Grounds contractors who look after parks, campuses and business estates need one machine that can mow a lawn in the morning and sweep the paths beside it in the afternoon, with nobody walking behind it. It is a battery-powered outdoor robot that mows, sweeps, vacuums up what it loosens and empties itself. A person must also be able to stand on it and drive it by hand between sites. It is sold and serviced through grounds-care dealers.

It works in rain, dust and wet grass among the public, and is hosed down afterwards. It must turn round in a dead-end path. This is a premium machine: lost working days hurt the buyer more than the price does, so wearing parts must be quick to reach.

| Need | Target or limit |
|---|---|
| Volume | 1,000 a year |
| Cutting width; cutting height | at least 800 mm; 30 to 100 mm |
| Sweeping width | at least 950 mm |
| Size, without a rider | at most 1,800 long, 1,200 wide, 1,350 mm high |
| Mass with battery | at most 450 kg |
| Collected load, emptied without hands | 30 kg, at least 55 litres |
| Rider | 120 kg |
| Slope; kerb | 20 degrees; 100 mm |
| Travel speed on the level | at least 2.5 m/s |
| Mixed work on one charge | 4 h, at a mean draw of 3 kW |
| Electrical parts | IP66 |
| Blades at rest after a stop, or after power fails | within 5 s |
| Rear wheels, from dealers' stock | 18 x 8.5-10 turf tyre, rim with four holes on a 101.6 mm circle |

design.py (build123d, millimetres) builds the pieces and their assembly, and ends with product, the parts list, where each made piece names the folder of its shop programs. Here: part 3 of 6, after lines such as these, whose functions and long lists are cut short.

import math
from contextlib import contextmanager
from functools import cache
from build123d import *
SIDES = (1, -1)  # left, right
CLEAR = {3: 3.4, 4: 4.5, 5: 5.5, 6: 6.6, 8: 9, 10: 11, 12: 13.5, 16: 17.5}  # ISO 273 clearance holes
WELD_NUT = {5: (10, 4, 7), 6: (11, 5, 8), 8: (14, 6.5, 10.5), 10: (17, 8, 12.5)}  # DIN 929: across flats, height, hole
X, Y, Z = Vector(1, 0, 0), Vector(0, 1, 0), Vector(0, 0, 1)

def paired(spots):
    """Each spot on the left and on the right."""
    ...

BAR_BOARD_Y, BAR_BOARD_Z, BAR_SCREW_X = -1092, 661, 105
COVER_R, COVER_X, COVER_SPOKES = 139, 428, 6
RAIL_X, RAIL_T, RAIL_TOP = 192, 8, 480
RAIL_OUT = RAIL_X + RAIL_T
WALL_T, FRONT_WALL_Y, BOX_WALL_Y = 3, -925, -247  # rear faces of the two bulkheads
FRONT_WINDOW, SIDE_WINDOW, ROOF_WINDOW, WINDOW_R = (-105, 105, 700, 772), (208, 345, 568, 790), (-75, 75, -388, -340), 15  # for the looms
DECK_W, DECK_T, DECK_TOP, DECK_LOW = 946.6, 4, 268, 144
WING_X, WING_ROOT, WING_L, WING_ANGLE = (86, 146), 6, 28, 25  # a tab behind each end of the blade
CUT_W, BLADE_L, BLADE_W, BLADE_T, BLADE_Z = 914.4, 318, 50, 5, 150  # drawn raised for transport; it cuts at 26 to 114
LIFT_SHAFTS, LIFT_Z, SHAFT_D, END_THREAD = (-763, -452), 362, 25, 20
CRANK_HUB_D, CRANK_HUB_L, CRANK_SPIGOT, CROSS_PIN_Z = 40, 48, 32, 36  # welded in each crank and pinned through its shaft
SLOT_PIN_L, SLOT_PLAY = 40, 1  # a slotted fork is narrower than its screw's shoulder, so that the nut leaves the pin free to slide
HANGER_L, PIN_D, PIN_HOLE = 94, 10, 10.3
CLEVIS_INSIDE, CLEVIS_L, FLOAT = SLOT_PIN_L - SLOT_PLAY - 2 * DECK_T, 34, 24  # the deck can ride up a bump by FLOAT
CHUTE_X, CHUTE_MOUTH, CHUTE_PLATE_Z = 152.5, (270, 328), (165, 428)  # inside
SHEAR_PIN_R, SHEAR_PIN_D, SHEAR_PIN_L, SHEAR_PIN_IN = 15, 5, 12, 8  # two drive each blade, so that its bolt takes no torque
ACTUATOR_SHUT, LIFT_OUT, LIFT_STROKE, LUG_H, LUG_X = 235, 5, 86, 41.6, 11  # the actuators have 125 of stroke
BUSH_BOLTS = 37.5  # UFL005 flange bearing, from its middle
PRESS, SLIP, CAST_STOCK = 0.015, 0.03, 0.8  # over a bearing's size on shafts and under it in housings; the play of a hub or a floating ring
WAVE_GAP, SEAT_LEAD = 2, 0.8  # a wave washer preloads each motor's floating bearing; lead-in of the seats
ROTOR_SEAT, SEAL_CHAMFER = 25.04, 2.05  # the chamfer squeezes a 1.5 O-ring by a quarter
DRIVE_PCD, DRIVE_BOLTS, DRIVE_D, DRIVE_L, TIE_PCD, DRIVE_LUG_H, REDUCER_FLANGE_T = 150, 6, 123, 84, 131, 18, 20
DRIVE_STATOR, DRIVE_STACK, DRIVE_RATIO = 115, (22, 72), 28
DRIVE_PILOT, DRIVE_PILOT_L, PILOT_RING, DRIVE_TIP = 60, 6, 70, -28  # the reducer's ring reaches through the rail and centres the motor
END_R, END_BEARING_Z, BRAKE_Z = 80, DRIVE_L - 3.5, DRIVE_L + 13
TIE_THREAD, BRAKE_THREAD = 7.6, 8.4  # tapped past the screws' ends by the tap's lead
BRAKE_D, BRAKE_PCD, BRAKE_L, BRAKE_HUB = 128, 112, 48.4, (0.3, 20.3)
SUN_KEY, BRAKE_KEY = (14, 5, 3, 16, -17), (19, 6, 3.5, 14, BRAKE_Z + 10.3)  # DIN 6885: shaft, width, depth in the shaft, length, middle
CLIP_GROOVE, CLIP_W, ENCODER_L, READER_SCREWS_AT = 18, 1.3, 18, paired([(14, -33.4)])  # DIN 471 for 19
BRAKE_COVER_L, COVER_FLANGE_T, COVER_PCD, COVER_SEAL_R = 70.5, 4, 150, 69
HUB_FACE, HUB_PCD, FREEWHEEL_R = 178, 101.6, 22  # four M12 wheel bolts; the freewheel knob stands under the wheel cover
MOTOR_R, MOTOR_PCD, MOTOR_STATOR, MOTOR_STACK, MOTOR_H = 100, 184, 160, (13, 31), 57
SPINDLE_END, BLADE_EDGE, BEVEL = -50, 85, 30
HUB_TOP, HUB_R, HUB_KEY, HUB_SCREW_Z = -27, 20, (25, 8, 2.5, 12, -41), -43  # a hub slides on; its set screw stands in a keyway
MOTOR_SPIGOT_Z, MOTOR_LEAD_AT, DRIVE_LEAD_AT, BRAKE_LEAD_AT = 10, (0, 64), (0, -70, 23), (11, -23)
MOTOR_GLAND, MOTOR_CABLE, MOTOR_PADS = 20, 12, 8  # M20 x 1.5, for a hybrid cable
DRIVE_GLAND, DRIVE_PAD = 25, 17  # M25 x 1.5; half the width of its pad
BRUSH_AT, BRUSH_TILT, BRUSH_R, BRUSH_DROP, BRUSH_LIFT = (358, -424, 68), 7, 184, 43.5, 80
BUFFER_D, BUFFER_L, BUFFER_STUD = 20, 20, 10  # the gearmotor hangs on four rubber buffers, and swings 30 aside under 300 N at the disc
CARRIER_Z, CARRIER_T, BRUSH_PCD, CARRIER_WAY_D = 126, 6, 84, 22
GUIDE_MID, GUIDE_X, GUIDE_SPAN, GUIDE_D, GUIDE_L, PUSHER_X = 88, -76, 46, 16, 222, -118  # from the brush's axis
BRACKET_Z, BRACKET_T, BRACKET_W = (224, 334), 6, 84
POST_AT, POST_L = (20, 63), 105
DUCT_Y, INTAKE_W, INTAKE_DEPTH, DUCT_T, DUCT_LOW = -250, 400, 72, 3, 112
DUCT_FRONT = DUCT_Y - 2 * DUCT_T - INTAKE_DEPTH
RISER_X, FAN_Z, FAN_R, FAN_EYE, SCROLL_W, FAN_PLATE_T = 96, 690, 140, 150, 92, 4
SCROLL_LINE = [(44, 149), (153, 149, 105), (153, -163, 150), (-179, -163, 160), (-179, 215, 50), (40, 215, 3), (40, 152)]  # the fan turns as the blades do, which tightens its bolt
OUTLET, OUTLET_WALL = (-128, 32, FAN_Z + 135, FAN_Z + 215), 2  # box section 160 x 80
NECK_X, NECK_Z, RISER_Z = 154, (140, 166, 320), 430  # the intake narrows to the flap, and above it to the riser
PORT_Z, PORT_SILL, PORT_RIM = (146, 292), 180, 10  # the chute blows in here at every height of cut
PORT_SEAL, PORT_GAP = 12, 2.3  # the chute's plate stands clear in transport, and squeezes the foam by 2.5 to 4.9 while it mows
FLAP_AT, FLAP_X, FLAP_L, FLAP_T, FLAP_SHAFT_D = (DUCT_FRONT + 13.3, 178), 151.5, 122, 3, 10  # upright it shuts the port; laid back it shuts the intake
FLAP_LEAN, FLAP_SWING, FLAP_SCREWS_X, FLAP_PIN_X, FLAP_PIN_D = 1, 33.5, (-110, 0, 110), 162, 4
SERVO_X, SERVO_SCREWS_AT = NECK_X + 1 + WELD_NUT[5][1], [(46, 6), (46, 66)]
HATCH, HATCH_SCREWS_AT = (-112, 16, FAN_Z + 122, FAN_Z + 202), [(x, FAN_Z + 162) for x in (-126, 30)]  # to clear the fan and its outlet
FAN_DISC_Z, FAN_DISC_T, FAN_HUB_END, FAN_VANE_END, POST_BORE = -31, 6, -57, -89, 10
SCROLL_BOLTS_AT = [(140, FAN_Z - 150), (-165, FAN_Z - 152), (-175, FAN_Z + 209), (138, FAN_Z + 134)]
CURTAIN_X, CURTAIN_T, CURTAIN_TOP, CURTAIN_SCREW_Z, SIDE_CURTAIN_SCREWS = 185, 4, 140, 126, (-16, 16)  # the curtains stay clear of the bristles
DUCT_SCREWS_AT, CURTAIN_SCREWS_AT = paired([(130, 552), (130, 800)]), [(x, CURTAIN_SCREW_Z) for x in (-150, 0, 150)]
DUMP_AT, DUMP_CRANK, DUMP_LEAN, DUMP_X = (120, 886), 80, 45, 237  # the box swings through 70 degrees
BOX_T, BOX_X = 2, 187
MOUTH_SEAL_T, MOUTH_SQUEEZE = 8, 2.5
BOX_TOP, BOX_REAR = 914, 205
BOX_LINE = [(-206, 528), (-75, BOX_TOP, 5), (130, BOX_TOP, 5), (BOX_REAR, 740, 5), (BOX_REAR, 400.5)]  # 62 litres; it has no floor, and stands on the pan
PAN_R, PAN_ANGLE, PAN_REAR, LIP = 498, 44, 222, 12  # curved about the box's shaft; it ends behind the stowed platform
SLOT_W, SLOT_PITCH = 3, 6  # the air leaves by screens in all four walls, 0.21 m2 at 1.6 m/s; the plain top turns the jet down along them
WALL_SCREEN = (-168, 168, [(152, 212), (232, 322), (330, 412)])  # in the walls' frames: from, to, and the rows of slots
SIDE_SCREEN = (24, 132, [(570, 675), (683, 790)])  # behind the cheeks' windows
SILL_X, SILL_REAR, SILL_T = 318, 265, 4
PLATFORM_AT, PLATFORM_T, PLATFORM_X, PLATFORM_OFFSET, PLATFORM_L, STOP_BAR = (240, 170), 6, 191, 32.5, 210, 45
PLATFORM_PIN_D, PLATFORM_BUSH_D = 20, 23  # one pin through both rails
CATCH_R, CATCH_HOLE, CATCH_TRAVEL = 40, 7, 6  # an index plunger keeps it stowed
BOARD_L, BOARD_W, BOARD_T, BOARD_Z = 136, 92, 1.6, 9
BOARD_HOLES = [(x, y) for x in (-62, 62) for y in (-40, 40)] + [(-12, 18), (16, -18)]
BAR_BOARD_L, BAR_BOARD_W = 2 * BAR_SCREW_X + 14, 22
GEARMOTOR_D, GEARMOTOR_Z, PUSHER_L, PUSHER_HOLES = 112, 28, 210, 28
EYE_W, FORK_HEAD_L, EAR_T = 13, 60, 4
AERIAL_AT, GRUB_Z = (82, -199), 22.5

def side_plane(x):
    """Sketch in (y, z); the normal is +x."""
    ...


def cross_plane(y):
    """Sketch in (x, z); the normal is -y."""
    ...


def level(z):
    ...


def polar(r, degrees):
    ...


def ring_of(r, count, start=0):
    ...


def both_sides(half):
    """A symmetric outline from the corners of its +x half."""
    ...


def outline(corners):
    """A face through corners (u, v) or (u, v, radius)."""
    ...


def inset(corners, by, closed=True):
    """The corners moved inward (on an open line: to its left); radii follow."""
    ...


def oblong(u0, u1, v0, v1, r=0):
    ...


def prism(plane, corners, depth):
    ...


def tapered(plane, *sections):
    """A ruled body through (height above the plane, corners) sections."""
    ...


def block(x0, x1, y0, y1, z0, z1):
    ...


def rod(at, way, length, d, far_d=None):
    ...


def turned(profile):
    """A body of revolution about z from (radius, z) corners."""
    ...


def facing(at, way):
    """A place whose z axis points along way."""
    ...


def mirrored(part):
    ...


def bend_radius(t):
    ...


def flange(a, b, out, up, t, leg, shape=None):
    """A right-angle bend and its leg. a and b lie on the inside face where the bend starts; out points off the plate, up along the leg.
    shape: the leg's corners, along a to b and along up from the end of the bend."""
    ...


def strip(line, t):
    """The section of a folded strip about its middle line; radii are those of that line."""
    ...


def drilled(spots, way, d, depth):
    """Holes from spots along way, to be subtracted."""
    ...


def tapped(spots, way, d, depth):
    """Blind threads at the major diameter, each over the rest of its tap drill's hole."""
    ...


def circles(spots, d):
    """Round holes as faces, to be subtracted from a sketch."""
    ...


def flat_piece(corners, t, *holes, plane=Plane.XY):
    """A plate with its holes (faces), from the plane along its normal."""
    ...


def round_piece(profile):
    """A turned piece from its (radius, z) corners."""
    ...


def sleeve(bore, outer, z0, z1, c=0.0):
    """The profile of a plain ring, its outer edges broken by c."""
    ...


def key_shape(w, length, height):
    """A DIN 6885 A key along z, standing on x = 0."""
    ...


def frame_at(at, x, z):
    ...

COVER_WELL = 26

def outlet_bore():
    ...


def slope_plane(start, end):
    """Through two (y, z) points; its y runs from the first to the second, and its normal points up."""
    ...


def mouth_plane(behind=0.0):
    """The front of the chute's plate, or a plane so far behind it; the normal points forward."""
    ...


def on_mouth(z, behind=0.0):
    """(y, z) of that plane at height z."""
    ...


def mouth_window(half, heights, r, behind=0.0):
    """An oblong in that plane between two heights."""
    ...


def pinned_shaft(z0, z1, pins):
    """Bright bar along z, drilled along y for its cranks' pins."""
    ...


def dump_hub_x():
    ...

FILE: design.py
def dump_shaft_sizes():
    return -RAIL_OUT - 28, dump_hub_x() + CRANK_HUB_L, [dump_hub_x() + CROSS_PIN_Z]


def make_dump_shaft():
    return pinned_shaft(*dump_shaft_sizes())


# ---------------------------------------------------------------- blade and fan motor: z = 0 is the face it stands on

def motor_base_profile(stock=0.0):
    """With stock: as cast, with draft."""
    s, spigot, seat = stock, MOTOR_STATOR / 2 - 0.03, 26 - PRESS / 2
    mouth = [(seat - s * 0.4, 4)] if stock else [(seat + SEAT_LEAD, 4), (seat, 4 - SEAT_LEAD)]
    return [(20 - s * 0.8, -25), (24, -25), (24.3, -19), (29.6, -19, 1), (30.4, -s, 0), (MOTOR_R - 0.1, -s), (MOTOR_R, 5 + s), (spigot + s, 5 + s), (spigot + s * 0.8, MOTOR_SPIGOT_Z), (spigot - 2, MOTOR_SPIGOT_Z),
            (spigot - 2.3, 4, 1), *mouth, (seat - s, -15 + s), (22.5 - s * 0.8, -15 + s), (22.5 - s, -18 + s), (20 - s, -18 + s)]


def make_motor_base(stock=0.0):
    with BuildPart() as base:
        add(turned(motor_base_profile(stock)))
        if not stock:
            add(drilled([(u, v, 0) for u, v in ring_of(MOTOR_PCD / 2, 4, 45)], Z, CLEAR[8], 5), mode=Mode.SUBTRACT)
    return base.part


def motor_housing_room(stock=0.0):
    s, r, seat, floor = stock, MOTOR_STATOR / 2, 21 + SLIP / 2, 48 + WAVE_GAP
    lead = [(seat - s * 0.4, 36)] if stock else [(seat + SEAT_LEAD, 36), (seat, 36 + SEAT_LEAD)]
    mouth = [(r - s * 0.4, 4 - s)] if stock else [(r + SEAL_CHAMFER + 1, 4), (r, 5 + SEAL_CHAMFER)]
    return [(0, 4 - s), *mouth, (r - s, MOTOR_STACK[1] - s), (r - 1.6, MOTOR_STACK[1] - s), (r - 2, 44, 2), (68, 46.5), (65.5, 51.2, 1), (25.6, MOTOR_H - 4, 1), (25, 36), *lead, (seat - s, floor - s),
            (19.2, floor - s), (19, MOTOR_H - 4), (0, MOTOR_H - 4)]


def motor_pockets():
    """They hollow the pads from below, up to their sloping tops; beside a screw lug they widen towards it."""
    def pocket(a, b):
        return tapered(level(0), (0, oblong(85, 95, a, b, 1.5)), (36.5, oblong(85.6, 94.4, a + 0.6, b - 0.6, 1)), (42, oblong(85.7, 88, a + 0.7, b - 0.7, 0.9)))

    wedge = [(83.2, 1.6, 0.8), (90.5, 9, 1), (90.5, 13, 1), (83.2, 13, 1)]
    beside = pocket(8, 17) + tapered(level(0), (0, wedge), (35, inset(wedge, 0.5)))
    return [one.rotate(Axis.Z, 360 * k / MOTOR_PADS) for k in range(MOTOR_PADS) for one in ([pocket(-17, 17)], [beside, beside.mirror(Plane.XZ)])[k % 2]]


def motor_cores(foot):
    """The pins that core the screw lugs."""
    return [rod((*p, foot), Z, 28.4, 6.4, 5.4) for p in ring_of(MOTOR_PCD / 2, 4, 45)]


def make_motor_housing(stock=0.0):
    r, foot, lug = MOTOR_STATOR / 2 + 3.4, 5 - stock, MOTOR_PCD / 2
    with BuildPart() as housing:
        add(turned([(0, 0), (r + 0.8, 0), (r, 46), (r - 2, 49), (72, 50.5), (69, MOTOR_H - 2), (30, MOTOR_H), (0, MOTOR_H)]))
        add(rod((*MOTOR_LEAD_AT, MOTOR_H - 10), Z, 10, MOTOR_GLAND + 8.4, MOTOR_GLAND + 8))  # the gland's boss
        for k in range(MOTOR_PADS):  # a pad over a screw lug is notched, which keeps the metal thin
            pads = [tapered(level(0), (0, oblong(r - 6, 98, a, b, 2)), (38, oblong(r - 6, 97.2, a + 0.7, b - 0.7, 2)), (45, oblong(r - 6, 88, a + 1, b - 1, 2))) for a, b in ([(-20, 20)], [(-20, -4.5), (4.5, 20)])[k % 2]]
            add([pad.rotate(Axis.Z, 360 * k / MOTOR_PADS) for pad in pads + [block(r - 6, lug, -8, 8, 0, 37.5)] * (k % 2)])
        add([rod((*p, 0), Z, 37.5, 15, 13.6) for p in ring_of(lug, 4, 45)])  # screw lugs
        add(motor_pockets(), mode=Mode.SUBTRACT)
        add([turned(motor_housing_room(stock)), rod((0, 0, foot), -Z, 10, 3 * MOTOR_R)], mode=Mode.SUBTRACT)
        if stock:
            add([*motor_cores(foot), rod((*MOTOR_LEAD_AT, MOTOR_H + 1), -Z, 15, MOTOR_GLAND - 2.4, MOTOR_GLAND - 3.2)], mode=Mode.SUBTRACT)
        else:
            add(tapped([(*p, foot) for p in ring_of(lug, 4, 45)], Z, 8, 24), mode=Mode.SUBTRACT)
            add(rod((*MOTOR_LEAD_AT, 43), Z, 20, MOTOR_GLAND), mode=Mode.SUBTRACT)
    return housing.part


def motor_shaft_profile():
    """From the hub's end past seal, bearing and rotor to the floating bearing."""
    r, hub, seat, collar = 12.5 + PRESS / 2, (HUB_KEY[0] - SLIP) / 2, ROTOR_SEAT / 2, MOTOR_STACK[0] - 2
    return [(hub - 1, SPINDLE_END), (hub, SPINDLE_END + 1), (hub, HUB_TOP), (r, HUB_TOP), (r, 0), (16, 0), (16, collar), (seat, collar), (seat, 35), (seat - 1, 36), (10.005, 36), (10.005, 47.5), (9.5, 48)]


def make_motor_shaft():
    with BuildPart() as shaft:
        add(turned([(0, SPINDLE_END), *motor_shaft_profile(), (0, 48)]))
        add([*tapped([(0, 0, SPINDLE_END)], Z, 10, 22), key_seat(HUB_KEY) * key_shape(HUB_KEY[1], HUB_KEY[3] + 0.2, 10)], mode=Mode.SUBTRACT)
    return shaft.part


def blade_seat():
    return BLADE_Z + BLADE_T - DECK_TOP


def hub_socket():
    """The slip seat for the motor shaft, with the bolt's way below it."""
    r = HUB_KEY[0] / 2
    return [(r + 0.5, HUB_TOP), (r, HUB_TOP - 0.5), (r, SPINDLE_END), (5.5, SPINDLE_END)]


def screwed_hub(profile):
    """The bolt draws it against the shaft's end, and an M6 set screw keys it."""
    with BuildPart() as hub:
        add(turned(profile))
        add(drilled([(HUB_R, 0, HUB_SCREW_Z)], -X, 6, 9), mode=Mode.SUBTRACT)
    return hub.part


def blade_hub_profile():
    z = blade_seat()
    return [(5.5, z - 3.5), (6.6, z - 3.5), (6.9, z - 3), (6.9, z), (HUB_R, z), (HUB_R, HUB_TOP - 1), (HUB_R - 1, HUB_TOP), *hub_socket()]


def shear_pin_spots():
    return [(0, s * SHEAR_PIN_R, blade_seat()) for s in SIDES]


def make_blade_hub():
    with BuildPart() as hub:
        add(screwed_hub(blade_hub_profile()))
        r, depth = SHEAR_PIN_D / 2, SHEAR_PIN_IN + 1
        add([Pos(p) * turned([(0, 0), (r, 0), (r, depth), (0, depth + 0.6 * r)]) for p in shear_pin_spots()], mode=Mode.SUBTRACT)
    return hub.part


def make_blade():
    """Turns clockwise from above. The bar keeps its full width; a tab behind each end is bent up to lift the grass."""
    half, w, edge, (inner, outer) = BLADE_L / 2 - 2, BLADE_W / 2, BLADE_EDGE, WING_X
    root = w + WING_ROOT
    end = [(inner, w, WING_ROOT), (inner, root + 1), (outer, root + 1), (half, w - 5), (half, -w)]
    (u, v), rise = polar(WING_L, WING_ANGLE), math.tan(math.radians(BEVEL))
    with BuildPart() as blade:
        add(flat_piece([*end, *[(-p[0], -p[1], *p[2:]) for p in end]], BLADE_T, circles([(0, 0)], 14), circles(paired([(SHEAR_PIN_R, 0)]), SHEAR_PIN_D + 0.5)))
        for turn in (0, 180):
            wing = strip([(root, BLADE_T / 2), (root + 5, BLADE_T / 2, 12.5), (root + 5 + u, BLADE_T / 2 + v)], BLADE_T)
            add(Solid.extrude(side_plane(inner) * wing, X * (outer - inner)).rotate(Axis.Z, turn))
            add(prism(side_plane(half - edge), [(-w, 0), (-w - 1, 0), (-w - 1, 6), (6 / rise - w, 6)], edge + 1).rotate(Axis.Z, turn), mode=Mode.SUBTRACT)
    return blade.part


def make_right_blade():
    """Turns anticlockwise, so that both outer blades sweep rearward on their inner sides."""
    return mirrored(make_blade())


def fan_hub_profile():
    return [(5.5, FAN_HUB_END), (HUB_R - 1, FAN_HUB_END), (HUB_R, FAN_HUB_END + 1), (HUB_R, FAN_DISC_Z), (25, FAN_DISC_Z), (25, HUB_TOP - 0.5), (24.5, HUB_TOP), *hub_socket()]


def make_fan_hub():
    return screwed_hub(fan_hub_profile())


def make_fan_disc():
    """The impeller is welded in a jig on its hub's bore, then balanced to G 6.3 by grinding this rim."""
    with BuildPart() as disc:
        with BuildSketch(level(FAN_DISC_Z - FAN_DISC_T)):
            Circle(FAN_R)
            Circle(HUB_R + 0.1, mode=Mode.SUBTRACT)
        extrude(amount=FAN_DISC_T)
    return disc.part


def make_fan_vane():
    """Welded on both sides to disc and hub, so that it ribs the disc against dishing."""
    top = FAN_DISC_Z - FAN_DISC_T
    return flat_piece([(HUB_R, top), (FAN_R - 0.5, top), (FAN_R - 0.5, FAN_VANE_END, 3), (74, FAN_VANE_END, 10), (HUB_R, FAN_HUB_END + 1)], DUCT_T, plane=cross_plane(DUCT_T / 2))


# ---------------------------------------------------------------- wheel drive: z runs inward from the rail's inner face

def drive_housing_room(stock=0.0):
    s, r, seat, low = stock, DRIVE_STATOR / 2, 23.5 - PRESS / 2, -DRIVE_PILOT_L - 1
    mouth = [(r - s * 0.35, DRIVE_L + 2)] if stock else [(r, DRIVE_L - SEAL_CHAMFER), (r + SEAL_CHAMFER + 2, DRIVE_L + 2)]
    lead = [(seat - s * 0.4, 16)] if stock else [(seat, 16 - SEAT_LEAD), (seat + SEAT_LEAD, 16)]
    seal = [(20 - s * 0.8, low)] if stock else [(21.5, low), (20, low + 1.5)]
    return [(0, low), *seal, (20 - s, 2 + s), (seat - s, 2 + s), *lead, (27.4, 16), (27.8, 4, 1), (r - 2, 4, 1), (r - 1.6, DRIVE_STACK[0] + s), (r - s * 1.2, DRIVE_STACK[0] + s),
            *mouth, (0, DRIVE_L + 2)]


def drive_lead():
    """The gland's seat, which leans with the casting's draft."""
    return facing(DRIVE_LEAD_AT, (0, *polar(1, 179)))


def lead_core():
    """A side core leaves the gland's hole in the casting."""
    return rod(Vector(DRIVE_LEAD_AT) + Y * 18, -Y, 70, DRIVE_GLAND - 4, DRIVE_GLAND)


def pad_core():
    """Thins the pad's two lower corners."""
    _, y, z = DRIVE_LEAD_AT
    pocket = tapered(level(0), (2, oblong(-14.3, 14.3, y + 3, y + 10, 1)), (12, oblong(-14, 14, y + 3.3, y + 9.7, 0.8)))
    return pocket - rod((0, y, z), Y, 15, DRIVE_GLAND + 7)


def make_drive_housing(stock=0.0):
    """Four tie bolts outside its wall hold the end shield; their heads lie in the rail. Six screws come through gearbox and rail into its lugs."""
    s, end, pilot, (_, y, z), lean = stock, DRIVE_L + stock, DRIVE_PILOT / 2, DRIVE_LEAD_AT, math.tan(math.radians(1))
    with BuildPart() as housing:
        add(turned([(0, -1.5), (26, -1.5), (26.3, -DRIVE_PILOT_L), (pilot - 1, -DRIVE_PILOT_L), (pilot + s * 0.8, 1 + s * 0.8 - DRIVE_PILOT_L), (pilot + s, -s), (84, -s), (83.8, 6),
                    (DRIVE_D / 2 + 0.4, 6), (DRIVE_D / 2 - 0.4, end), (0, end)]))
        pad = tapered(level(z), *[(h, oblong(h * lean - DRIVE_PAD, DRIVE_PAD - h * lean, y + h * lean, -DRIVE_D / 2 + 5)) for h in (5 - z, DRIVE_PAD - 1)])
        add(pad & prism(cross_plane(y + 20), both_sides([(DRIVE_PAD + 3, 0), (DRIVE_PAD + 3, z + 3), (6, z + DRIVE_PAD)]), 30))
        add([rod((*p, 5), Z, DRIVE_LUG_H - 5, 14.6, 14) for p in ring_of(DRIVE_PCD / 2, DRIVE_BOLTS)])
        add(tapered(level(0), (-2, oblong(-19, 19, y, y + 11, 2)), (3.5, oblong(-18.5, 18.5, y + 0.5, y + 10.5, 1.5))), mode=Mode.SUBTRACT)  # cored out under the gland's pad
        add(pad_core(), mode=Mode.SUBTRACT)
        add(turned(drive_housing_room(stock)), mode=Mode.SUBTRACT)
        if stock:
            add([lead_core(), *(rod((*p, -2), Z, DRIVE_LUG_H + 3, 5.2, 6.2) for p in ring_of(DRIVE_PCD / 2, DRIVE_BOLTS))], mode=Mode.SUBTRACT)
        else:
            add(drilled([(*p, 0) for p in ring_of(DRIVE_PCD / 2, DRIVE_BOLTS)], Z, 8, DRIVE_LUG_H), mode=Mode.SUBTRACT)
            add(drilled([(*p, 0) for p in ring_of(TIE_PCD / 2, 4, 45)], Z, CLEAR[5], 6), mode=Mode.SUBTRACT)
            add(drive_lead() * rod((0, 0, 1), -Z, 19, DRIVE_GLAND), mode=Mode.SUBTRACT)  # M25 x 1.5
    return housing.part


def make_drive_shield():
    """Steel, since the brake's disc rubs on it."""
    z, low, r, seat = DRIVE_L, END_BEARING_Z, DRIVE_STATOR / 2 - 0.03, 21 + SLIP / 2
    with BuildPart() as shield:
        add(turned([(18.5, BRAKE_Z), (END_R - 0.5, BRAKE_Z), (END_R, BRAKE_Z - 0.5), (END_R, z), (r, z), (r, low + 0.5), (r - 0.5, low), (21.5, low), (seat, low + 0.5), (seat, low + 12 + WAVE_GAP), (18.5, low + 12 + WAVE_GAP)]))
        add(tapped([(*p, z) for p in ring_of(TIE_PCD / 2, 4, 45)], Z, 5, TIE_THREAD), mode=Mode.SUBTRACT)
        add(tapped([(*p, BRAKE_Z) for p in ring_of(BRAKE_PCD / 2, 3, 90)], -Z, 6, BRAKE_THREAD), mode=Mode.SUBTRACT)
        add(drilled([(*p, z) for p in ring_of(COVER_PCD / 2, 4, 45)], Z, 4, BRAKE_Z - z), mode=Mode.SUBTRACT)
    return shield.part


def drive_shaft_profile():
    """From the sun's keyed end past bearing, rotor, bearing and brake to the encoder."""
    sun, hub, r, collar = SUN_KEY[0] / 2 - 0.005, BRAKE_KEY[0] / 2 - 0.005, ROTOR_SEAT / 2, DRIVE_STACK[0] - 2
    (low, high), back = (BRAKE_Z + z for z in BRAKE_HUB), BRAKE_Z + BRAKE_L
    return [(sun - 0.5, DRIVE_TIP), (sun, DRIVE_TIP + 0.5), (sun, -6), (9.5, -6), (10.005, -5.5), (10.005, 16), (14, 16), (14, collar), (r, collar), (r, END_BEARING_Z - 1), (r - 1, END_BEARING_Z),
            (10.005, END_BEARING_Z), (10.005, low), (hub, low), (hub, high + 3.5), (8, high + 5), (8, back), (5.995, back), (5.995, back + ENCODER_L - 0.5), (5.5, back + ENCODER_L)]


def key_seat(key):
    d, w, depth, length, z = key
    return Pos(d / 2 - depth, 0, z)


def make_drive_shaft():
    profile = drive_shaft_profile()
    with BuildPart() as shaft:
        add(turned([(0, DRIVE_TIP), *profile, (0, profile[-1][1])]))
        add([key_seat(key) * key_shape(key[1], key[3] + 0.2, 10) for key in (SUN_KEY, BRAKE_KEY)], mode=Mode.SUBTRACT)
        add(turned(sleeve(CLIP_GROOVE, 30, BRAKE_Z + BRAKE_HUB[1], BRAKE_Z + BRAKE_HUB[1] + CLIP_W)), mode=Mode.SUBTRACT)
    return shaft.part


def brake_cover_body(wall):
    """About its seat on the end shield."""
    r, top = BRAKE_D / 2 + 4.5 - wall, BRAKE_COVER_L - wall
    return turned([(0, -1), (r, -1), (r - 1.2, top, 6 - wall), (0, top)])


def make_brake_cover():
    with BuildPart() as cover:
        add([brake_cover_body(0) & rod((0, 0, 0), Z, 80, 2 * END_R), rod((0, 0, 0), Z, COVER_FLANGE_T, 2 * END_R, 2 * END_R - 0.2)])
        add([brake_cover_body(2.5), turned(sleeve(2 * COVER_SEAL_R - 2.7, 2 * COVER_SEAL_R + 2.7, -1, 1.5))], mode=Mode.SUBTRACT)  # groove for a 2 mm O-ring
        add(drilled([(*p, 0) for p in ring_of(COVER_PCD / 2, 4, 45)], Z, CLEAR[4], COVER_FLANGE_T) + drilled([(*BRAKE_LEAD_AT, BRAKE_COVER_L)], -Z, 12.3, 3), mode=Mode.SUBTRACT)
    return cover.part


# ---------------------------------------------------------------- brushes: about the brush's axis, as on the left

def guide_spots():
    return [(GUIDE_X, GUIDE_MID + v) for v in (-GUIDE_SPAN / 2, GUIDE_SPAN / 2)]


def make_brush_carrier():
    edge = [(48, -48, 25), (48, 77, 20), (-40, 77, 10), (GUIDE_X + 18, GUIDE_MID + 42, 10), (PUSHER_X - 18, GUIDE_MID + 42, 10), (PUSHER_X - 18, GUIDE_MID - 42, 10), (-48, -48, 25)]
    return flat_piece(edge, CARRIER_T, circles(ring_of(BRUSH_PCD / 2, 4, 45), CLEAR[6]), circles([*guide_spots(), POST_AT], CLEAR[8]), circles([(0, 0), (PUSHER_X, GUIDE_MID)], CARRIER_WAY_D), plane=level(-CARRIER_T / 2))

def make_brush_bracket():
    """A channel on the rail, about the middle between its guide rods."""
    (low, high), web = BRACKET_Z, RAIL_OUT - BRUSH_AT[0]
    r, t = bend_radius(BRACKET_T) + BRACKET_T / 2, BRACKET_T / 2
    with BuildPart() as bracket:
        with BuildSketch(cross_plane(BRACKET_W / 2)):
            add(strip([(GUIDE_X + 22, low + t), (web + t, low + t, r), (web + t, high - t, r), (GUIDE_X + 22, high - t)], BRACKET_T))
        extrude(amount=BRACKET_W)
        add(drilled([(x, y - GUIDE_MID, low) for x, y in guide_spots()], Z, 18, high - low) + drilled([(PUSHER_X, 0, low)], Z, 24, high - low), mode=Mode.SUBTRACT)
        add(drilled([(PUSHER_X, v, high) for v in (-28, 28)], -Z, 6, BRACKET_T) + drilled([(web, v, (low + high) / 2) for v in (-27, 27)], X, CLEAR[8], BRACKET_T), mode=Mode.SUBTRACT)
    return bracket.part


def tapped_bar(d, length, screw=8, depth=18):
    with BuildPart() as bar:
        add(turned(sleeve(0, d, 0, length, 1)))
        add(tapped([(0, 0, 0)], Z, screw, depth), mode=Mode.SUBTRACT)
    return bar.part


def make_guide_rod():
    return tapped_bar(GUIDE_D, GUIDE_L)


def make_brush_post():
    return tapped_bar(GUIDE_D, POST_L)


# ---------------------------------------------------------------- suction, grass box, platform

def duct_line(by=0.0):
    """Half the intake, neck and riser, along the middle of their side wall."""
    x, (mouth, low, high) = INTAKE_W / 2 + 1, NECK_Z
    return inset([(x, DUCT_LOW), (x, mouth, 3), (NECK_X, low, 3), (NECK_X, high, 3), (RISER_X, RISER_Z, 3), (RISER_X, FAN_Z + 92, 3), (0.2, FAN_Z + 92)], by, closed=False)


def duct_plate(top, *holes):
    low = [p[:2] for p in duct_line(-4)[:5]]
    return flat_piece(both_sides([*low, (RISER_X + 4, 495, 10), (top, 515, 10), (top, FAN_Z + 222, 10)]), DUCT_T, [outlet_bore()], circles(CURTAIN_SCREWS_AT, WELD_NUT[5][2]), *holes, plane=cross_plane(0))


def make_duct_back():
    return duct_plate(146, circles(DUCT_SCREWS_AT, WELD_NUT[6][2]), circles([(x, FLAP_AT[1]) for x in FLAP_SCREWS_X], 11))  # a driver reaches the flap's screws through these


def make_duct_front():
    return duct_plate(188, circles(SCROLL_BOLTS_AT, WELD_NUT[8][2]), circles([(0, FAN_Z)], FAN_EYE), [outline(oblong(4 - CHUTE_X, CHUTE_X - 4, PORT_SILL, PORT_Z[1], 5))])


def port_depth():
    """From the front of the chute's plate to the back of the port's flange."""
    return WALL_T + PORT_GAP + PORT_SEAL + DUCT_T


def port_frame(t, behind):
    window = mouth_window(CHUTE_X, PORT_Z, 3, port_depth() - DUCT_T)
    return flat_piece(inset(window, -PORT_RIM), t, [outline(window)], plane=mouth_plane(behind))


def make_port_flange():
    return port_frame(DUCT_T, port_depth())


def make_port_seal():
    """Closed-cell foam with a slip film on its face, over which the chute's plate slides."""
    return port_frame(PORT_SEAL, port_depth() - DUCT_T)


def make_port_collar():
    """Roof and sides of the wedge that holds the flange at the lean of the chute's plate."""
    (low, top), r = PORT_Z, bend_radius(DUCT_T)
    front, half = on_mouth(top + DUCT_T, port_depth())[0], CHUTE_X - r
    corners = [(DUCT_FRONT, top - r), (DUCT_FRONT, PORT_SILL - 6), on_mouth(low - 6, port_depth()), on_mouth(top - 12, port_depth()), (front, top - r)]
    with BuildPart() as collar:
        add(flat_piece(oblong(-half, half, front, DUCT_FRONT), DUCT_T, plane=level(top)))
        for s in SIDES:
            add(flange((s * half, front, top), (s * half, DUCT_FRONT, top), X * s, -Z, DUCT_T, 0, [(y - front, top - r - z) for y, z in corners]))
    return collar.part


def port_floor():
    return slope_plane(on_mouth(PORT_Z[0] - DUCT_T, port_depth() + 2.2), (DUCT_FRONT, PORT_SILL - DUCT_T))


def make_port_floor():
    return flat_piece(oblong(0.1 - CHUTE_X, CHUTE_X - 0.1, 0, port_floor()[1]), DUCT_T)


def flap_frame():
    """z runs along the shaft, y up the flap, x to its back."""
    return frame_at((0, *FLAP_AT), (0, *polar(1, FLAP_LEAN)), X)


def make_intake_flap():
    return flat_piece(oblong(-FLAP_X, FLAP_X, -6, FLAP_L, 2), FLAP_T, circles([(x, 0) for x in FLAP_SCREWS_X], 4))


def flap_shaft_sizes():
    return -NECK_X - 5, FLAP_PIN_X + 20, [*((z, CLEAR[4]) for z in FLAP_SCREWS_X), (FLAP_PIN_X, FLAP_PIN_D)]


def make_flap_shaft():
    start, end, holes = flap_shaft_sizes()
    with BuildPart() as shaft:
        add(rod((0, 0, start), Z, end - start, FLAP_SHAFT_D))
        add([hole for z, d in holes for hole in drilled([(-FLAP_SHAFT_D / 2, 0, z)], X, d, FLAP_SHAFT_D)], mode=Mode.SUBTRACT)
    return shaft.part


def duct_wall(*nuts):
    """A left side wall about the duct's middle, with the seat of the flap's bush; nuts: (y, z) of weld nuts on its neck."""
    middle = (DUCT_FRONT + DUCT_Y) / 2
    with BuildPart() as wall:
        with BuildSketch(cross_plane(INTAKE_DEPTH / 2)):
            add(strip(duct_line(), 2))
        extrude(amount=INTAKE_DEPTH)
        add(drilled([(INTAKE_W / 2, v, CURTAIN_SCREW_Z) for v in SIDE_CURTAIN_SCREWS] + [(NECK_X - 1, y - middle, z) for y, z in nuts], X, WELD_NUT[5][2], 2), mode=Mode.SUBTRACT)
        add(drilled([(NECK_X - 1, FLAP_AT[0] - middle, FLAP_AT[1])], X, FLAP_SHAFT_D + 2, 2), mode=Mode.SUBTRACT)
    return wall.part


def servo_nuts():
    return [(FLAP_AT[0] + u, FLAP_AT[1] + v) for u, v in SERVO_SCREWS_AT]


def make_duct_wall():
    """The right one."""
    return mirrored(duct_wall())


def make_servo_wall():
    """The left one, which carries the flap's servo."""
    return duct_wall(*servo_nuts())


def outlet_section(length):
    w, h = OUTLET[1] - OUTLET[0], OUTLET[3] - OUTLET[2]
    with BuildPart() as tube:
        with BuildSketch():
            RectangleRounded(w, h, 2 * OUTLET_WALL)
            RectangleRounded(w - 2 * OUTLET_WALL, h - 2 * OUTLET_WALL, OUTLET_WALL, mode=Mode.SUBTRACT)
        extrude(amount=length)
    return tube.part


def outlet_frame(y):
    return frame_at((sum(OUTLET[:2]) / 2, y, sum(OUTLET[2:]) / 2), X, Y)


def make_outlet_tube():
    return outlet_section(INTAKE_DEPTH)


def box_lean():
    """Degrees by which the box's front wall leans back, so that the load slides off it."""
    (y0, z0), (y1, z1, _) = BOX_LINE[:2]
    return math.degrees(math.atan2(y1 - y0, z1 - z0))


def spout_length():
    (y, z), lean = BOX_LINE[0], math.radians(box_lean())
    return y + (sum(OUTLET[2:]) / 2 - z) * math.tan(lean) - (BOX_T / 2 + MOUTH_SEAL_T - MOUTH_SQUEEZE) / math.cos(lean) - BOX_WALL_Y


def make_inlet_spout():
    """From the bulkhead to the seal on the box's leaning wall."""
    with BuildPart() as spout:
        add(outlet_section(spout_length() + 30))
        split(bisect_by=Plane((0, 0, spout_length()), z_dir=(0, *polar(1, 90 - box_lean()))), keep=Keep.BOTTOM)
    return spout.part


def make_scroll():
    with BuildPart() as scroll:
        with BuildSketch(cross_plane(0)):
            add(strip(SCROLL_LINE, 2))
        extrude(amount=SCROLL_W)
    return scroll.part


def make_fan_post():
    """A tube through which a bolt holds the fan unit."""
    return round_piece(sleeve(POST_BORE, GUIDE_D, 0, SCROLL_W))


def make_fan_plate():
    return flat_piece(oblong(-188, 166, FAN_Z - 172, FAN_Z + 222, 12), FAN_PLATE_T, circles(SCROLL_BOLTS_AT, CLEAR[8]), circles([(0, FAN_Z)], 63), [outline(oblong(*HATCH, 15))], circles(HATCH_SCREWS_AT, 5),
                      circles([(u, FAN_Z + v) for u, v in ring_of(MOTOR_PCD / 2, 4, 45)], CLEAR[8]), plane=cross_plane(0))


def make_fan_hatch():
    x0, x1, z0, z1 = HATCH
    return flat_piece(oblong(x0 - 24, x1 + 24, z0 - 10, z1 + 10, 10), FAN_PLATE_T, circles(HATCH_SCREWS_AT, CLEAR[5]), plane=cross_plane(0))


def curtain(half, low):
    return flat_piece(oblong(-half, half, low, CURTAIN_TOP), CURTAIN_T, circles(CURTAIN_SCREWS_AT, CLEAR[5]), plane=cross_plane(0))


def make_front_curtain():
    return curtain(CURTAIN_X, 42)


def make_rear_curtain():
    return curtain(INTAKE_W / 2, 4)


def make_side_curtain():
    """Closes an end of the intake; about the duct's middle."""
    edge = [(-19, 4), (36, 4), (36, CURTAIN_TOP), (-29, CURTAIN_TOP), (-29, DUCT_LOW), (-19, DUCT_LOW - 12)]
    return flat_piece(edge, CURTAIN_T, circles([(v, CURTAIN_SCREW_Z) for v in SIDE_CURTAIN_SCREWS], CLEAR[5]))


def make_box_lip():
    """Wipes the pan; it takes a curtain's bar."""
    return curtain(CURTAIN_X, DUCT_LOW - LIP)


def make_curtain_bar():
    return flat_piece(oblong(-CURTAIN_X, CURTAIN_X, 115, 137, 3), 2, circles(CURTAIN_SCREWS_AT, CLEAR[5]), plane=cross_plane(0))


def box_wall_frames():
    """On the outside of the front and the rear wall, with y inward and z up the wall; the lower edge lies at z = DUCT_LOW, as the duct's does."""
    ups = Vector(0, *polar(1, 90 - box_lean())), Z
    return [frame_at((0, *edge), X * s, up) * Pos(0, -BOX_T / 2, -DUCT_LOW) for edge, up, s in zip((BOX_LINE[0], BOX_LINE[-1]), ups, SIDES)]


def box_inlet(by=0.0):
    """In the front wall's frame, where the spout meets it."""
    tip = (box_wall_frames()[0].inverse() * outlet_frame(BOX_WALL_Y) * Pos(0, 0, spout_length())).position
    return inset(oblong(tip.X - 74, tip.X + 74, tip.Z - 36, tip.Z + 36, 4), by)


def screen(first, last, rows):
    """Upright slots, along which the load slides off."""
    return [oblong(u - SLOT_W / 2, u + SLOT_W / 2, *row) for u in range(first, last + 1, SLOT_PITCH) for row in rows]


def make_box_shell():
    """Front wall, top and rear wall. Swung back, it pushes the load off the pan's rear edge, behind the machine."""
    with BuildPart() as shell:
        with BuildSketch(side_plane(BOX_T - BOX_X)):
            add(strip(BOX_LINE, BOX_T))
        extrude(amount=2 * (BOX_X - BOX_T))
        add(box_wall_frames()[0] * prism(cross_plane(BOX_T + 1), box_inlet(), BOX_T + 2), mode=Mode.SUBTRACT)
        add([wall * hole for wall in box_wall_frames() for hole in drilled([(x, 0, z) for x, z in CURTAIN_SCREWS_AT], Y, WELD_NUT[5][2], BOX_T)], mode=Mode.SUBTRACT)
        add([wall * prism(cross_plane(BOX_T + 1), slot, BOX_T + 2) for wall in box_wall_frames() for slot in screen(*WALL_SCREEN)], mode=Mode.SUBTRACT)
    return shell.part


def pan_line(r, angle, rear, lead):
    """Level from rear to below the box's shaft, then curved about it through angle, and straight on by lead."""
    reach = r * math.tan(math.radians(angle / 2))
    y, z, (u, v) = DUMP_AT[0] - reach, DUMP_AT[1] - r, polar(reach + lead, angle)
    return [(rear, z), (y, z, r), (y - u, z + v)]


def make_box_pan():
    """The box's floor, welded between the rails; it also roofs the wheel motors."""
    with BuildPart() as pan:
        with BuildSketch(side_plane(-RAIL_X)):
            add(strip(pan_line(PAN_R + BOX_T / 2, PAN_ANGLE, PAN_REAR, 12), BOX_T))
        extrude(amount=2 * RAIL_X)
    return pan.part


def make_box_side():
    edge = inset(BOX_LINE, BOX_T / 2, closed=False)[:-1] + pan_line(PAN_R - 2, PAN_ANGLE - 4, BOX_REAR + BOX_T / 2, 15)
    return flat_piece(edge, BOX_T, circles([DUMP_AT], SHAFT_D + 0.3), [outline(slot) for slot in screen(*SIDE_SCREEN)])


def make_box_doubler():
    y, z = DUMP_AT
    return flat_piece([(y - 130, z + 22, 8), (y + 8, z + 22, 8), (y + 52, z - 85, 8), (y - 20, z - 85, 8)], 4, circles([DUMP_AT], SHAFT_D + 0.3))


def make_box_sill():
    y = BOX_REAR + BOX_T / 2
    return flat_piece([(-SILL_X, y, 3), (SILL_X, y, 3), (SILL_X, SILL_REAR, 20), (-SILL_X, SILL_REAR, 20)], SILL_T, plane=level(508))


def make_mouth_seal():
    return flat_piece(box_inlet(-11), MOUTH_SEAL_T, [outline(box_inlet())], plane=cross_plane(0))


def make_platform():
    """About its hinge, as it stands when let down."""
    under, half = PLATFORM_OFFSET - PLATFORM_T, PLATFORM_X - PLATFORM_T - bend_radius(PLATFORM_T)
    length, pin = PLATFORM_L + 56, under - bend_radius(PLATFORM_T)
    leg = [(0, 0), (length, 0), (length, 22, 6), (80, pin + 24, 15), (30, pin + 24, 15), (0, 22, 6)]
    with BuildPart() as platform:
        add(flat_piece(oblong(-half, half, -56, PLATFORM_L), PLATFORM_T, circles([(x, y) for x in range(-140, 141, 56) for y in range(20, 181, 52)], 22), plane=level(under)))
        for s in SIDES:
            add(flange((s * half, -56, under), (s * half, PLATFORM_L, under), X * s, -Z, PLATFORM_T, 0, leg))
        add([rod((-200, 0, 0), X, 400, PLATFORM_BUSH_D), rod((0, CATCH_R, 0), X, 200, 12)], mode=Mode.SUBTRACT)  # M12 x 1.5 for the plunger
    return platform.part


def make_platform_pin():
    with BuildPart() as pin:
        add(rod((0, 0, -RAIL_OUT), Z, 2 * RAIL_OUT, PLATFORM_PIN_D))
        add([hole for s in SIDES for hole in tapped([(0, 0, s * RAIL_OUT)], Z * -s, 10, END_THREAD)], mode=Mode.SUBTRACT)
    return pin.part


def make_controller_board():
    return flat_piece(oblong(-BOARD_L / 2, BOARD_L / 2, -BOARD_W / 2, BOARD_W / 2), BOARD_T, circles(BOARD_HOLES, 3.2))


def make_light_board():
    return flat_piece(oblong(-BAR_BOARD_L / 2, BAR_BOARD_L / 2, -BAR_BOARD_W / 2, BAR_BOARD_W / 2), BOARD_T, circles([(u, 0) for u in (-BAR_SCREW_X, BAR_SCREW_X)], 3.2))


# ---------------------------------------------------------------- standard parts

def shank(d, length):
    return [(0, -length), (d / 2 - 0.6, -length), (d / 2, 0.6 - length), (d / 2, 0)]


def socket_head(profile, key, depth):
    with BuildPart() as screw:
        add(turned(profile))
        with BuildSketch(level(profile[-1][1])):
            RegularPolygon(key / 2, 6, major_radius=False)
        extrude(amount=-depth, mode=Mode.SUBTRACT)
    return screw.part


def make_socket_screw(d, length):
    head, key = {3: (5.5, 2.5), 4: (7, 3), 5: (8.5, 4), 6: (10, 5), 8: (13, 6)}[d]
    return socket_head([*shank(d, length), (head / 2, 0), (head / 2, 0.9 * d), (head / 2 - 0.1 * d, d), (0, d)], key, 0.55 * d)


def make_button_screw(d, length):
    head, key = {5: (9.5, 3), 6: (10.5, 4), 8: (14, 5), 10: (17.5, 6)}[d]
    return socket_head([*shank(d, length), (head / 2, 0), (head / 2, 0.08 * d), (0.42 * head, 0.32 * d), (0.22 * head, 0.55 * d), (0, 0.55 * d)], key, 0.35 * d)


def make_flanged_screw(length):
    """ISO 7380-2 M6: its collar spreads the load on plastics."""
    return socket_head([*shank(6, length), (6.8, 0), (6.8, 1.2), (5, 1.2), (4.1, 2.3), (2.6, 3.3), (0, 3.3)], 4, 2.1)


def make_shoulder_screw(length):
    """ISO 7379: a ground 10 mm shoulder and an M8 thread."""
    return socket_head([*shank(8, length + 13)[:3], (4, -length), (PIN_D / 2, -length), (PIN_D / 2, 0), (8, 0), (8, 6.4), (7.4, 7), (0, 7)], 5, 4)


def hexagon(across, height, profile):
    with BuildPart() as body:
        with BuildSketch():
            RegularPolygon(across / 2, 6, major_radius=False)
        extrude(amount=height)
        add(turned([(0, 0), (0.6 * across, 0), (0.6 * across, height - 0.06 * across), (across / 2 - 0.1, height), (0, height)]), mode=Mode.INTERSECT)
        if profile:
            add(turned(profile))
    return body.part


def make_hex_bolt(d, length):
    return hexagon(*{6: (10, 4), 8: (13, 5.3), 10: (16, 6.4), 12: (18, 7.5)}[d], [*shank(d, length), (0, 0)])


def make_nut(d, across, height, collar=0.0):
    with BuildPart() as nut:
        add(hexagon(across, height, collar and sleeve(0, 1.4 * d, height, height + collar)))
        add(rod((0, 0, -1), Z, 30, d), mode=Mode.SUBTRACT)
    return nut.part


def make_weld_nut(d):
    across, height, hole = WELD_NUT[d]
    with BuildPart() as nut:
        add(hexagon(across, height, sleeve(0, hole - 0.4, -0.7, 0)))
        add(rod((0, 0, -1), Z, 30, d), mode=Mode.SUBTRACT)
    return nut.part


def make_hex_tapping_screw(length):
    """ISO 1479 ST 4.8: a spanner turns it where a driver has no room."""
    return hexagon(8, 3.8, [(0, -length), (0.5, -length), (2.4, 3.8 - length), (2.4, 0), (0, 0)])


def make_tapping_screw(d, length):
    head, height = 1.9 * d, 0.83 * d
    with BuildPart() as screw:
        add(turned([(0, -length), (0.1 * d, -length), (d / 2, 0.8 * d - length), (d / 2, 0), (head / 2, 0), (head / 2, 0.58 * height), (head / 3, height), (0, height)]))
        with BuildSketch(level(height)):
            Rectangle(d, d / 5)
            Rectangle(d / 5, d)
        extrude(amount=-height / 2, mode=Mode.SUBTRACT)
    return screw.part


def make_ring(bore, outer, z0, z1):
    """Washers, inserts, seals and plain rings."""
    return round_piece(sleeve(bore, outer, z0, z1))


def make_o_ring(bore, cord):
    with BuildPart() as ring:
        Torus((bore + cord) / 2, cord / 2)
    return ring.part


def make_wave_washer():
    """For a 42 mm bearing; drawn 0.2 into the ring and the shoulder that it presses apart."""
    waves = [(14 * k, WAVE_GAP / 2 + 1.1 * (-1) ** (k + 1), 8 * (abs(k) < 3)) for k in range(-3, 4)]
    with BuildPart() as washer:
        with BuildSketch(cross_plane(25)):
            add(strip(waves, 0.4))
        extrude(amount=50, dir=-Y)
        add(turned(sleeve(34, 41.4, -1, WAVE_GAP + 1)), mode=Mode.INTERSECT)
    return washer.part


def make_spring_pin(d, length):
    """ISO 8752, as it sits in its hole."""
    with BuildPart() as pin:
        add(turned(sleeve(0.6 * d, d, -length / 2, length / 2, 0.08 * d)))
        add(block(0, d, -0.04 * d, 0.04 * d, -length, length), mode=Mode.SUBTRACT)
    return pin.part


def make_buffer():
    """Its stud points to -z, and its other end is tapped."""
    return round_piece([*shank(6, BUFFER_STUD), (BUFFER_D / 2, 0), (BUFFER_D / 2, BUFFER_L), (3, BUFFER_L), (3, BUFFER_L - 7), (0, BUFFER_L - 7)])


def make_key(w, length):
    with BuildPart() as key:
        add(key_shape(w, length, w))
    return key.part


def make_circlip():
    """DIN 471, sprung into its groove; its gap is at -y."""
    r = CLIP_GROOVE / 2
    with BuildPart() as clip:
        with BuildSketch():
            with Locations((0, 0.5)):
                Circle(r + 2)
            with Locations((0, -r)):
                RectangleRounded(11.6, 7, 1.5)
            Circle(r, mode=Mode.SUBTRACT)
            Rectangle(3.6, 2 * r, align=(Align.CENTER, Align.MAX), mode=Mode.SUBTRACT)
            add(circles(paired([(3.8, -r - 1.4)]), 2), mode=Mode.SUBTRACT)
        extrude(amount=1.2)
    return clip.part


def make_gland(d, across, height, bore):
    """Its hexagon seats on z = 0; body, seal and dome nut as one."""
    with BuildPart() as gland:
        add(hexagon(across, 5, [*shank(d, 6), (0.42 * across, 0), (0.42 * across, 6), (0.48 * across, 6), (0.48 * across, height, 0.2 * across), (0, height)]))
        add(hexagon(across, 0.64 * height - 6, None).moved(Pos(0, 0, 6)))
        add(rod((0, 0, -7), Z, 40, bore + 0.4), mode=Mode.SUBTRACT)
    return gland.part


def make_cable_grommet(hole, t):
    """The sheet lies from z = -t to 0."""
    r = hole / 2
    return round_piece([(r - 2.5, -t - 2), (r + 2.5, -t - 2), (r + 2.5, -t), (r, -t), (r, 0), (r + 2.5, 0), (r + 2.5, 2), (r - 2.5, 2)])


def make_push_in_grommet(hole, t):
    """A head above the sheet, which lies from z = -t to 0, and a tapered barb below it."""
    r, barb = hole / 2, 0.6
    return round_piece([(r - 3, -t - 3), (r - barb, -t - 3), (r + barb, -t), (r, -t), (r, 0), (r + 2.5, 0), (r + 2.5, 2), (r - 3, 2)])


def make_edge_trim(u0, u1, v0, v1, t):
    """A U-section round a window; the sheet lies from z = 0 to t."""
    window = oblong(u0, u1, v0, v1, WINDOW_R)
    with BuildPart() as trim:
        add([prism(level(0), window, t), *(prism(level(z), inset(window, -4), 1.2) for z in (-1.2, t))])
        add(prism(level(-2), inset(window, 1.5), t + 4), mode=Mode.SUBTRACT)
    return trim.part


def make_plunger_body():
    """Its thread ends on z = 0; the knob is at +z."""
    with BuildPart() as body:
        add(hexagon(14, 7, [*shank(12, 20), (0, 0)]).moved(Pos(0, 0, 20)))
        add(rod((0, 0, -1), Z, 30, 6.06), mode=Mode.SUBTRACT)
    return body.part


def make_plunger_pin():
    return round_piece([(0, -CATCH_TRAVEL), (2.5, -CATCH_TRAVEL), (3, 0.5 - CATCH_TRAVEL), (3, 27.3), (7.8, 27.3), (7.8, 36, 6), (12.5, 41, 2), (12.5, 51.3, 7), (0, 51.3)])


def ball_track(bore, outer, width, play):
    r = bore / 2 + 0.16 * (outer - bore) + play
    return [(r, 0), (r, 0.3 * width - play), (r + 0.1 * width, 0.3 * width - play), (r + 0.1 * width, 0.7 * width + play), (r, 0.7 * width + play), (r, width)]


def make_inner_ring(bore, outer, width):
    return round_piece([(bore / 2, 0), *ball_track(bore, outer, width, 0), (bore / 2, width)])


def make_outer_ring(bore, outer, width):
    return round_piece([*sleeve(0, outer, 0, width, 0.3)[1:-1], *ball_track(bore, outer, width, 0.1)[::-1]])


def make_taper_cup():
    return round_piece([(20.5, 0), (25, 0), (26, 1), (26, 13), (23.7, 13)])


def make_taper_cone():
    """The inner ring with its rollers."""
    return round_piece([(12.5, 1.25), (20.7, 1.25), (23.5, 12.6), (19, 13.6), (19, 16.25), (12.5, 16.25)])


def make_shaft_seal(bore, outer):
    r, rim = bore / 2, outer / 2
    return round_piece([(r + 0.6, 0), (rim, 0), (rim, 7), (rim - 1.5, 7), (rim - 1.5, 1.6), (r + 2.2, 1.6), (r + 2.2, 6), (r + 0.6, 6), (r, 5)])


def make_flanged_bush(bore, outer, length, flange_d, t):
    return round_piece([(bore / 2, t - length), (outer / 2 - 0.4, t - length), (outer / 2, t + 0.8 - length), (outer / 2, 0), (flange_d / 2, 0), (flange_d / 2, t), (bore / 2, t)])


def make_hood_socket():
    return round_piece([(7.5, -3), (9.5, -3), (10.4, -1), (10, 0), (10, WALL_T), (12.5, WALL_T), (12.5, WALL_T + 2), (7.7, WALL_T + 2)])


def make_bearing_flange():
    """UFL005; its bolts lie along x."""
    with BuildPart() as housing:
        add(prism(level(0), [(-59, 0, 10), (0, -31, 27), (59, 0, 10), (0, 31, 27)], 8))
        add(rod((0, 0, 0), Z, 17, 53, 50))
        add([rod((0, 0, -1), Z, 20, 34.4), *drilled(paired([(BUSH_BOLTS, 0, 0)]), Z, 10, 8)], mode=Mode.SUBTRACT)
    return housing.part


def make_bearing_insert():
    with BuildPart() as insert:
        add(turned([(12.51, 2), (17, 2), (17, 17.5), (19, 17.5), (19, 27), (12.51, 27)]))
        add(rod((0, 0, GRUB_Z), Y, 20, 5), mode=Mode.SUBTRACT)
    return insert.part


def make_set_screw(d, length):
    return socket_head([*shank(d, length), (0, 0)], d / 2, 0.5 * d)


def eye(reach, r=12, width=EYE_W):
    """A flat eye about the origin, its pin along x and its neck along +z."""
    return prism(side_plane(-width / 2), [(-r, -r, r - 0.5), (r, -r, r - 0.5), (r, reach), (-r, reach)], width) - rod((-20, 0, 0), X, 40, PIN_D + 0.1)


def make_fork_head():
    """DIN 71752 G 10 x 40, hanging from its pin."""
    with BuildPart() as head:
        add([prism(side_plane(-10), [(-10, 12, 9), (10, 12, 9), (10, -46), (-10, -46)], 20), rod((0, 0, -FORK_HEAD_L), Z, 15, 18)])
        add([block(-5, 5, -11, 11, -40, 13), rod((-11, 0, 0), X, 22, PIN_D + 0.1), rod((0, 0, -FORK_HEAD_L), Z, 21, 10)], mode=Mode.SUBTRACT)
    return head.part


def make_rod_end():
    with BuildPart() as end:
        add([rod((-5.25, 0, 0), X, 10.5, 28), rod(((SLOT_PLAY - CLEVIS_INSIDE) / 2, 0, 0), X, CLEVIS_INSIDE - SLOT_PLAY, 16), rod((0, 0, 10), Z, 38, 10)])
        add(rod((-20, 0, 0), X, 40, PIN_D + 0.1), mode=Mode.SUBTRACT)
    return end.part


# ---------------------------------------------------------------- bought motors, gearing and actuators

def make_stator(outer, gap, stack):
    """The stack from z = 0, with an end winding on each side."""
    r, inner, coil = outer / 2, gap / 2, outer / 2 - 3.5
    return round_piece([(inner, 0), (inner + 1.3, 0), (inner + 1.3, -6.5, 2), (coil, -6.5, 2), (coil, 0), (r, 0), (r, stack), (coil, stack), (coil, stack + 6.5, 2), (inner + 1.3, stack + 6.5, 2), (inner + 1.3, stack), (inner, stack)])


def make_rotor(gap, stack):
    """Magnets on a webbed hub with a 25 mm bore."""
    r, low, high = gap / 2 - 0.6, -2, stack + 2
    return round_piece([(12.5, low), (19, low), (19, stack / 2 - 3), (r - 7, stack / 2 - 3), (r - 7, low), (r, low), (r, high), (r - 7, high), (r - 7, stack / 2 + 3), (19, stack / 2 + 3), (19, high), (12.5, high)])


def make_reducer_case():
    """In the drive's frame: it stands outward from the rail."""
    z, floor, r = -RAIL_T, -DRIVE_PILOT_L - 0.5, DRIVE_PILOT / 2 + 0.015
    pilot = [(14, floor), (r, floor), (r, -4.4), (r + 1.5, -4.4), (r + 1.5, -1.7), (r, -1.7), (r, -0.8), (r + 0.5, -0.3), (PILOT_RING / 2, -0.3), (PILOT_RING / 2, z)]
    with BuildPart() as case:
        add(turned([*pilot, (84, z), (84, z - REDUCER_FLANGE_T), (68, z - REDUCER_FLANGE_T), (68, -92), (52, -106), (52, -166), (31, -166), (31, -158), (40, -158), (40, -140), (36, -140), (36, -118),
                    (40, -118), (40, -100), (58, -88), (58, -14), (14, -14)]))
        add(drilled([(*p, z) for p in ring_of(DRIVE_PCD / 2, DRIVE_BOLTS)], -Z, CLEAR[8], REDUCER_FLANGE_T), mode=Mode.SUBTRACT)
    return case.part


def make_reducer_sun():
    r, w = SUN_KEY[0] / 2, SUN_KEY[1] / 2 + 0.02
    with BuildPart() as sun:
        add(turned([(r, -6.5), (12, -6.5), (12, -48), (0, -48), (0, DRIVE_TIP - 2), (r, DRIVE_TIP - 2)]))
        add(block(0, r + 2.3, -w, w, DRIVE_TIP, 0), mode=Mode.SUBTRACT)
    return sun.part

def make_reducer_carrier():
    face = -RAIL_T - HUB_FACE
    with BuildPart() as carrier:
        add(turned([(12.6, -18), (57, -18), (57, -86), (24, -96), (24, -100), (20, -100), (20, -168), (65, -172), (65, face), (33, face), (33, face - 8), (12, face - 10), (12, cover_seat()), (0, cover_seat()), (0, -48.2), (12.6, -48.2)]))
        add(drilled([(*p, face) for p in ring_of(HUB_PCD / 2, 4, 45)], Z, 12, 18) + drilled([(0, 0, cover_seat())], Z, 8, 18) + drilled([(FREEWHEEL_R, 0, face - 10)], Z, 6.1, 20), mode=Mode.SUBTRACT)
    return carrier.part


def cover_seat():
    return RAIL_X - (COVER_X - COVER_WELL - 2.5)


def make_freewheel_knob():
    """Pulled and turned, it draws the gearbox's dog clutch out, so that the wheel rolls with its brake shut."""
    return round_piece([(0, 20), (3, 20), (3, 0), (4.5, 0), (4.5, -5), (7, -7), (7, -11, 2), (0, -11)])


def make_brake_body():
    with BuildPart() as brake:
        add(turned([(47.5, 0), (BRAKE_D / 2, 0), (BRAKE_D / 2, BRAKE_L), (19, BRAKE_L), (19, 9.4), (47.5, 9.4)]))
        add(drilled([(*p, 0) for p in ring_of(BRAKE_PCD / 2, 3, 90)], Z, 6.4, BRAKE_L) + drilled([(*p, BRAKE_L) for p in READER_SCREWS_AT], -Z, 3, 8), mode=Mode.SUBTRACT)
    return brake.part


def make_brake_disc():
    (low, high), r, w = BRAKE_HUB, BRAKE_KEY[0] / 2, BRAKE_KEY[1] / 2 + 0.02
    with BuildPart() as disc:
        add(turned([(r, low), (47, low), (47, 9.2), (17, 9.2), (17, high), (r, high)]))
        add(block(0, r + 2.8, -w, w, 0, high + 1), mode=Mode.SUBTRACT)
    return disc.part


def make_encoder_reader():
    with BuildPart() as reader:
        add(prism(level(0), oblong(-17.5, 17.5, -41.4, -16.4, 1.5), 10))
        for x, y in READER_SCREWS_AT:  # slots, by which the air gap is set
            add([prism(level(z), oblong(x - r, x + r, y - r - 1, y + r + 1, r - 0.05), 11) for z, r in ((-0.5, 1.7), (6.8, 2.9))], mode=Mode.SUBTRACT)
    return reader.part


def make_encoder_ring():
    with BuildPart() as ring:
        add(turned([(6, 0), (15.9, 0), (15.9, 10), (11, 10), (11, ENCODER_L), (6, ENCODER_L)]))
        add([rod((0, 0, 14), way, 12, 3) for way in (X, Y)], mode=Mode.SUBTRACT)
    return ring.part


def make_actuator_case():
    """About its rear pin; the rod leaves along +z."""
    with BuildPart() as case:
        add([eye(27), prism(level(26), oblong(-26, 80, -26, 26, 20), 40), rod((0, 0, 60), Z, 140, 38), rod((52, 0, 60), Z, 110, 46)])
        add(rod((0, 0, 44), Z, 160, 20.2), mode=Mode.SUBTRACT)
    return case.part


def make_actuator_rod():
    """About its front pin."""
    with BuildPart() as ram:
        add([eye(31).rotate(Axis.X, 180), rod((0, 0, -30), -Z, ACTUATOR_SHUT - 75, 20)])
    return ram.part


def make_pusher_case():
    with BuildPart() as case:
        add([prism(level(0), oblong(-20, 20, -37, 37, 10), 6), rod((0, 0, 0), Z, PUSHER_L, 42)])
        add([rod((0, 0, -1), Z, BRUSH_LIFT + 52, 20.2), *drilled([(0, s * PUSHER_HOLES, 0) for s in SIDES], Z, CLEAR[6], 6)], mode=Mode.SUBTRACT)
    return case.part


def make_pusher_rod():
    return tapped_bar(20, BRACKET_Z[1] + 40 - CARRIER_Z + CARRIER_T / 2, 10, END_THREAD)


def make_servo_case():
    """About its output, on its foot."""
    with BuildPart() as case:
        add([prism(level(0), oblong(14, 54, -4, 76, 5), EAR_T), prism(level(0), oblong(14, 36, -4, 74, 5), 9), prism(level(8), oblong(-14, 36, -12, 74, 6), 36)])
        add([rod((0, 0, 0), Z, 26.2, 18.2), *drilled([(*p, 0) for p in SERVO_SCREWS_AT], Z, CLEAR[5], EAR_T)], mode=Mode.SUBTRACT)
    return case.part


def make_servo_output():
    with BuildPart() as hub:
        add(turned(sleeve(FLAP_SHAFT_D + 0.05, 18, -2, 26)))
        add(drilled([(-9, 0, FLAP_PIN_X - SERVO_X)], X, FLAP_PIN_D, 18), mode=Mode.SUBTRACT)
    return hub.part


def gearmotor_top():
    return CARRIER_Z - CARRIER_T / 2 - BUFFER_L


def make_gearmotor():
    """In the brush's frame."""
    r, top = GEARMOTOR_D / 2, gearmotor_top()
    with BuildPart() as motor:
        add(turned([(10.2, GEARMOTOR_Z), (r + 4, GEARMOTOR_Z), (r + 4, 40), (r, 42), (r, 56), (r - 1.5, 56), (r - 1.5, 58), (r, 58), (r, 88), (r - 4, 90), (r - 4, 96), (r - 2, 96), (r - 2, top), (0, top), (0, 60), (10.2, 60)]))
        add(drilled([(*p, top) for p in ring_of(BRUSH_PCD / 2, 4, 45)], -Z, 6, 12), mode=Mode.SUBTRACT)
    return motor.part


def make_gearmotor_shaft():
    with BuildPart() as shaft:
        add(turned([(0, 0), (10, 0), (10, 22), (16, 22), (16, GEARMOTOR_Z - 1), (10, GEARMOTOR_Z - 1), (10, 59), (0, 59)]))
        add([block(-11, 11, 8, 11, 0, 22), *tapped([(0, 0, 0)], Z, 10, 20)], mode=Mode.SUBTRACT)
    return shaft.part
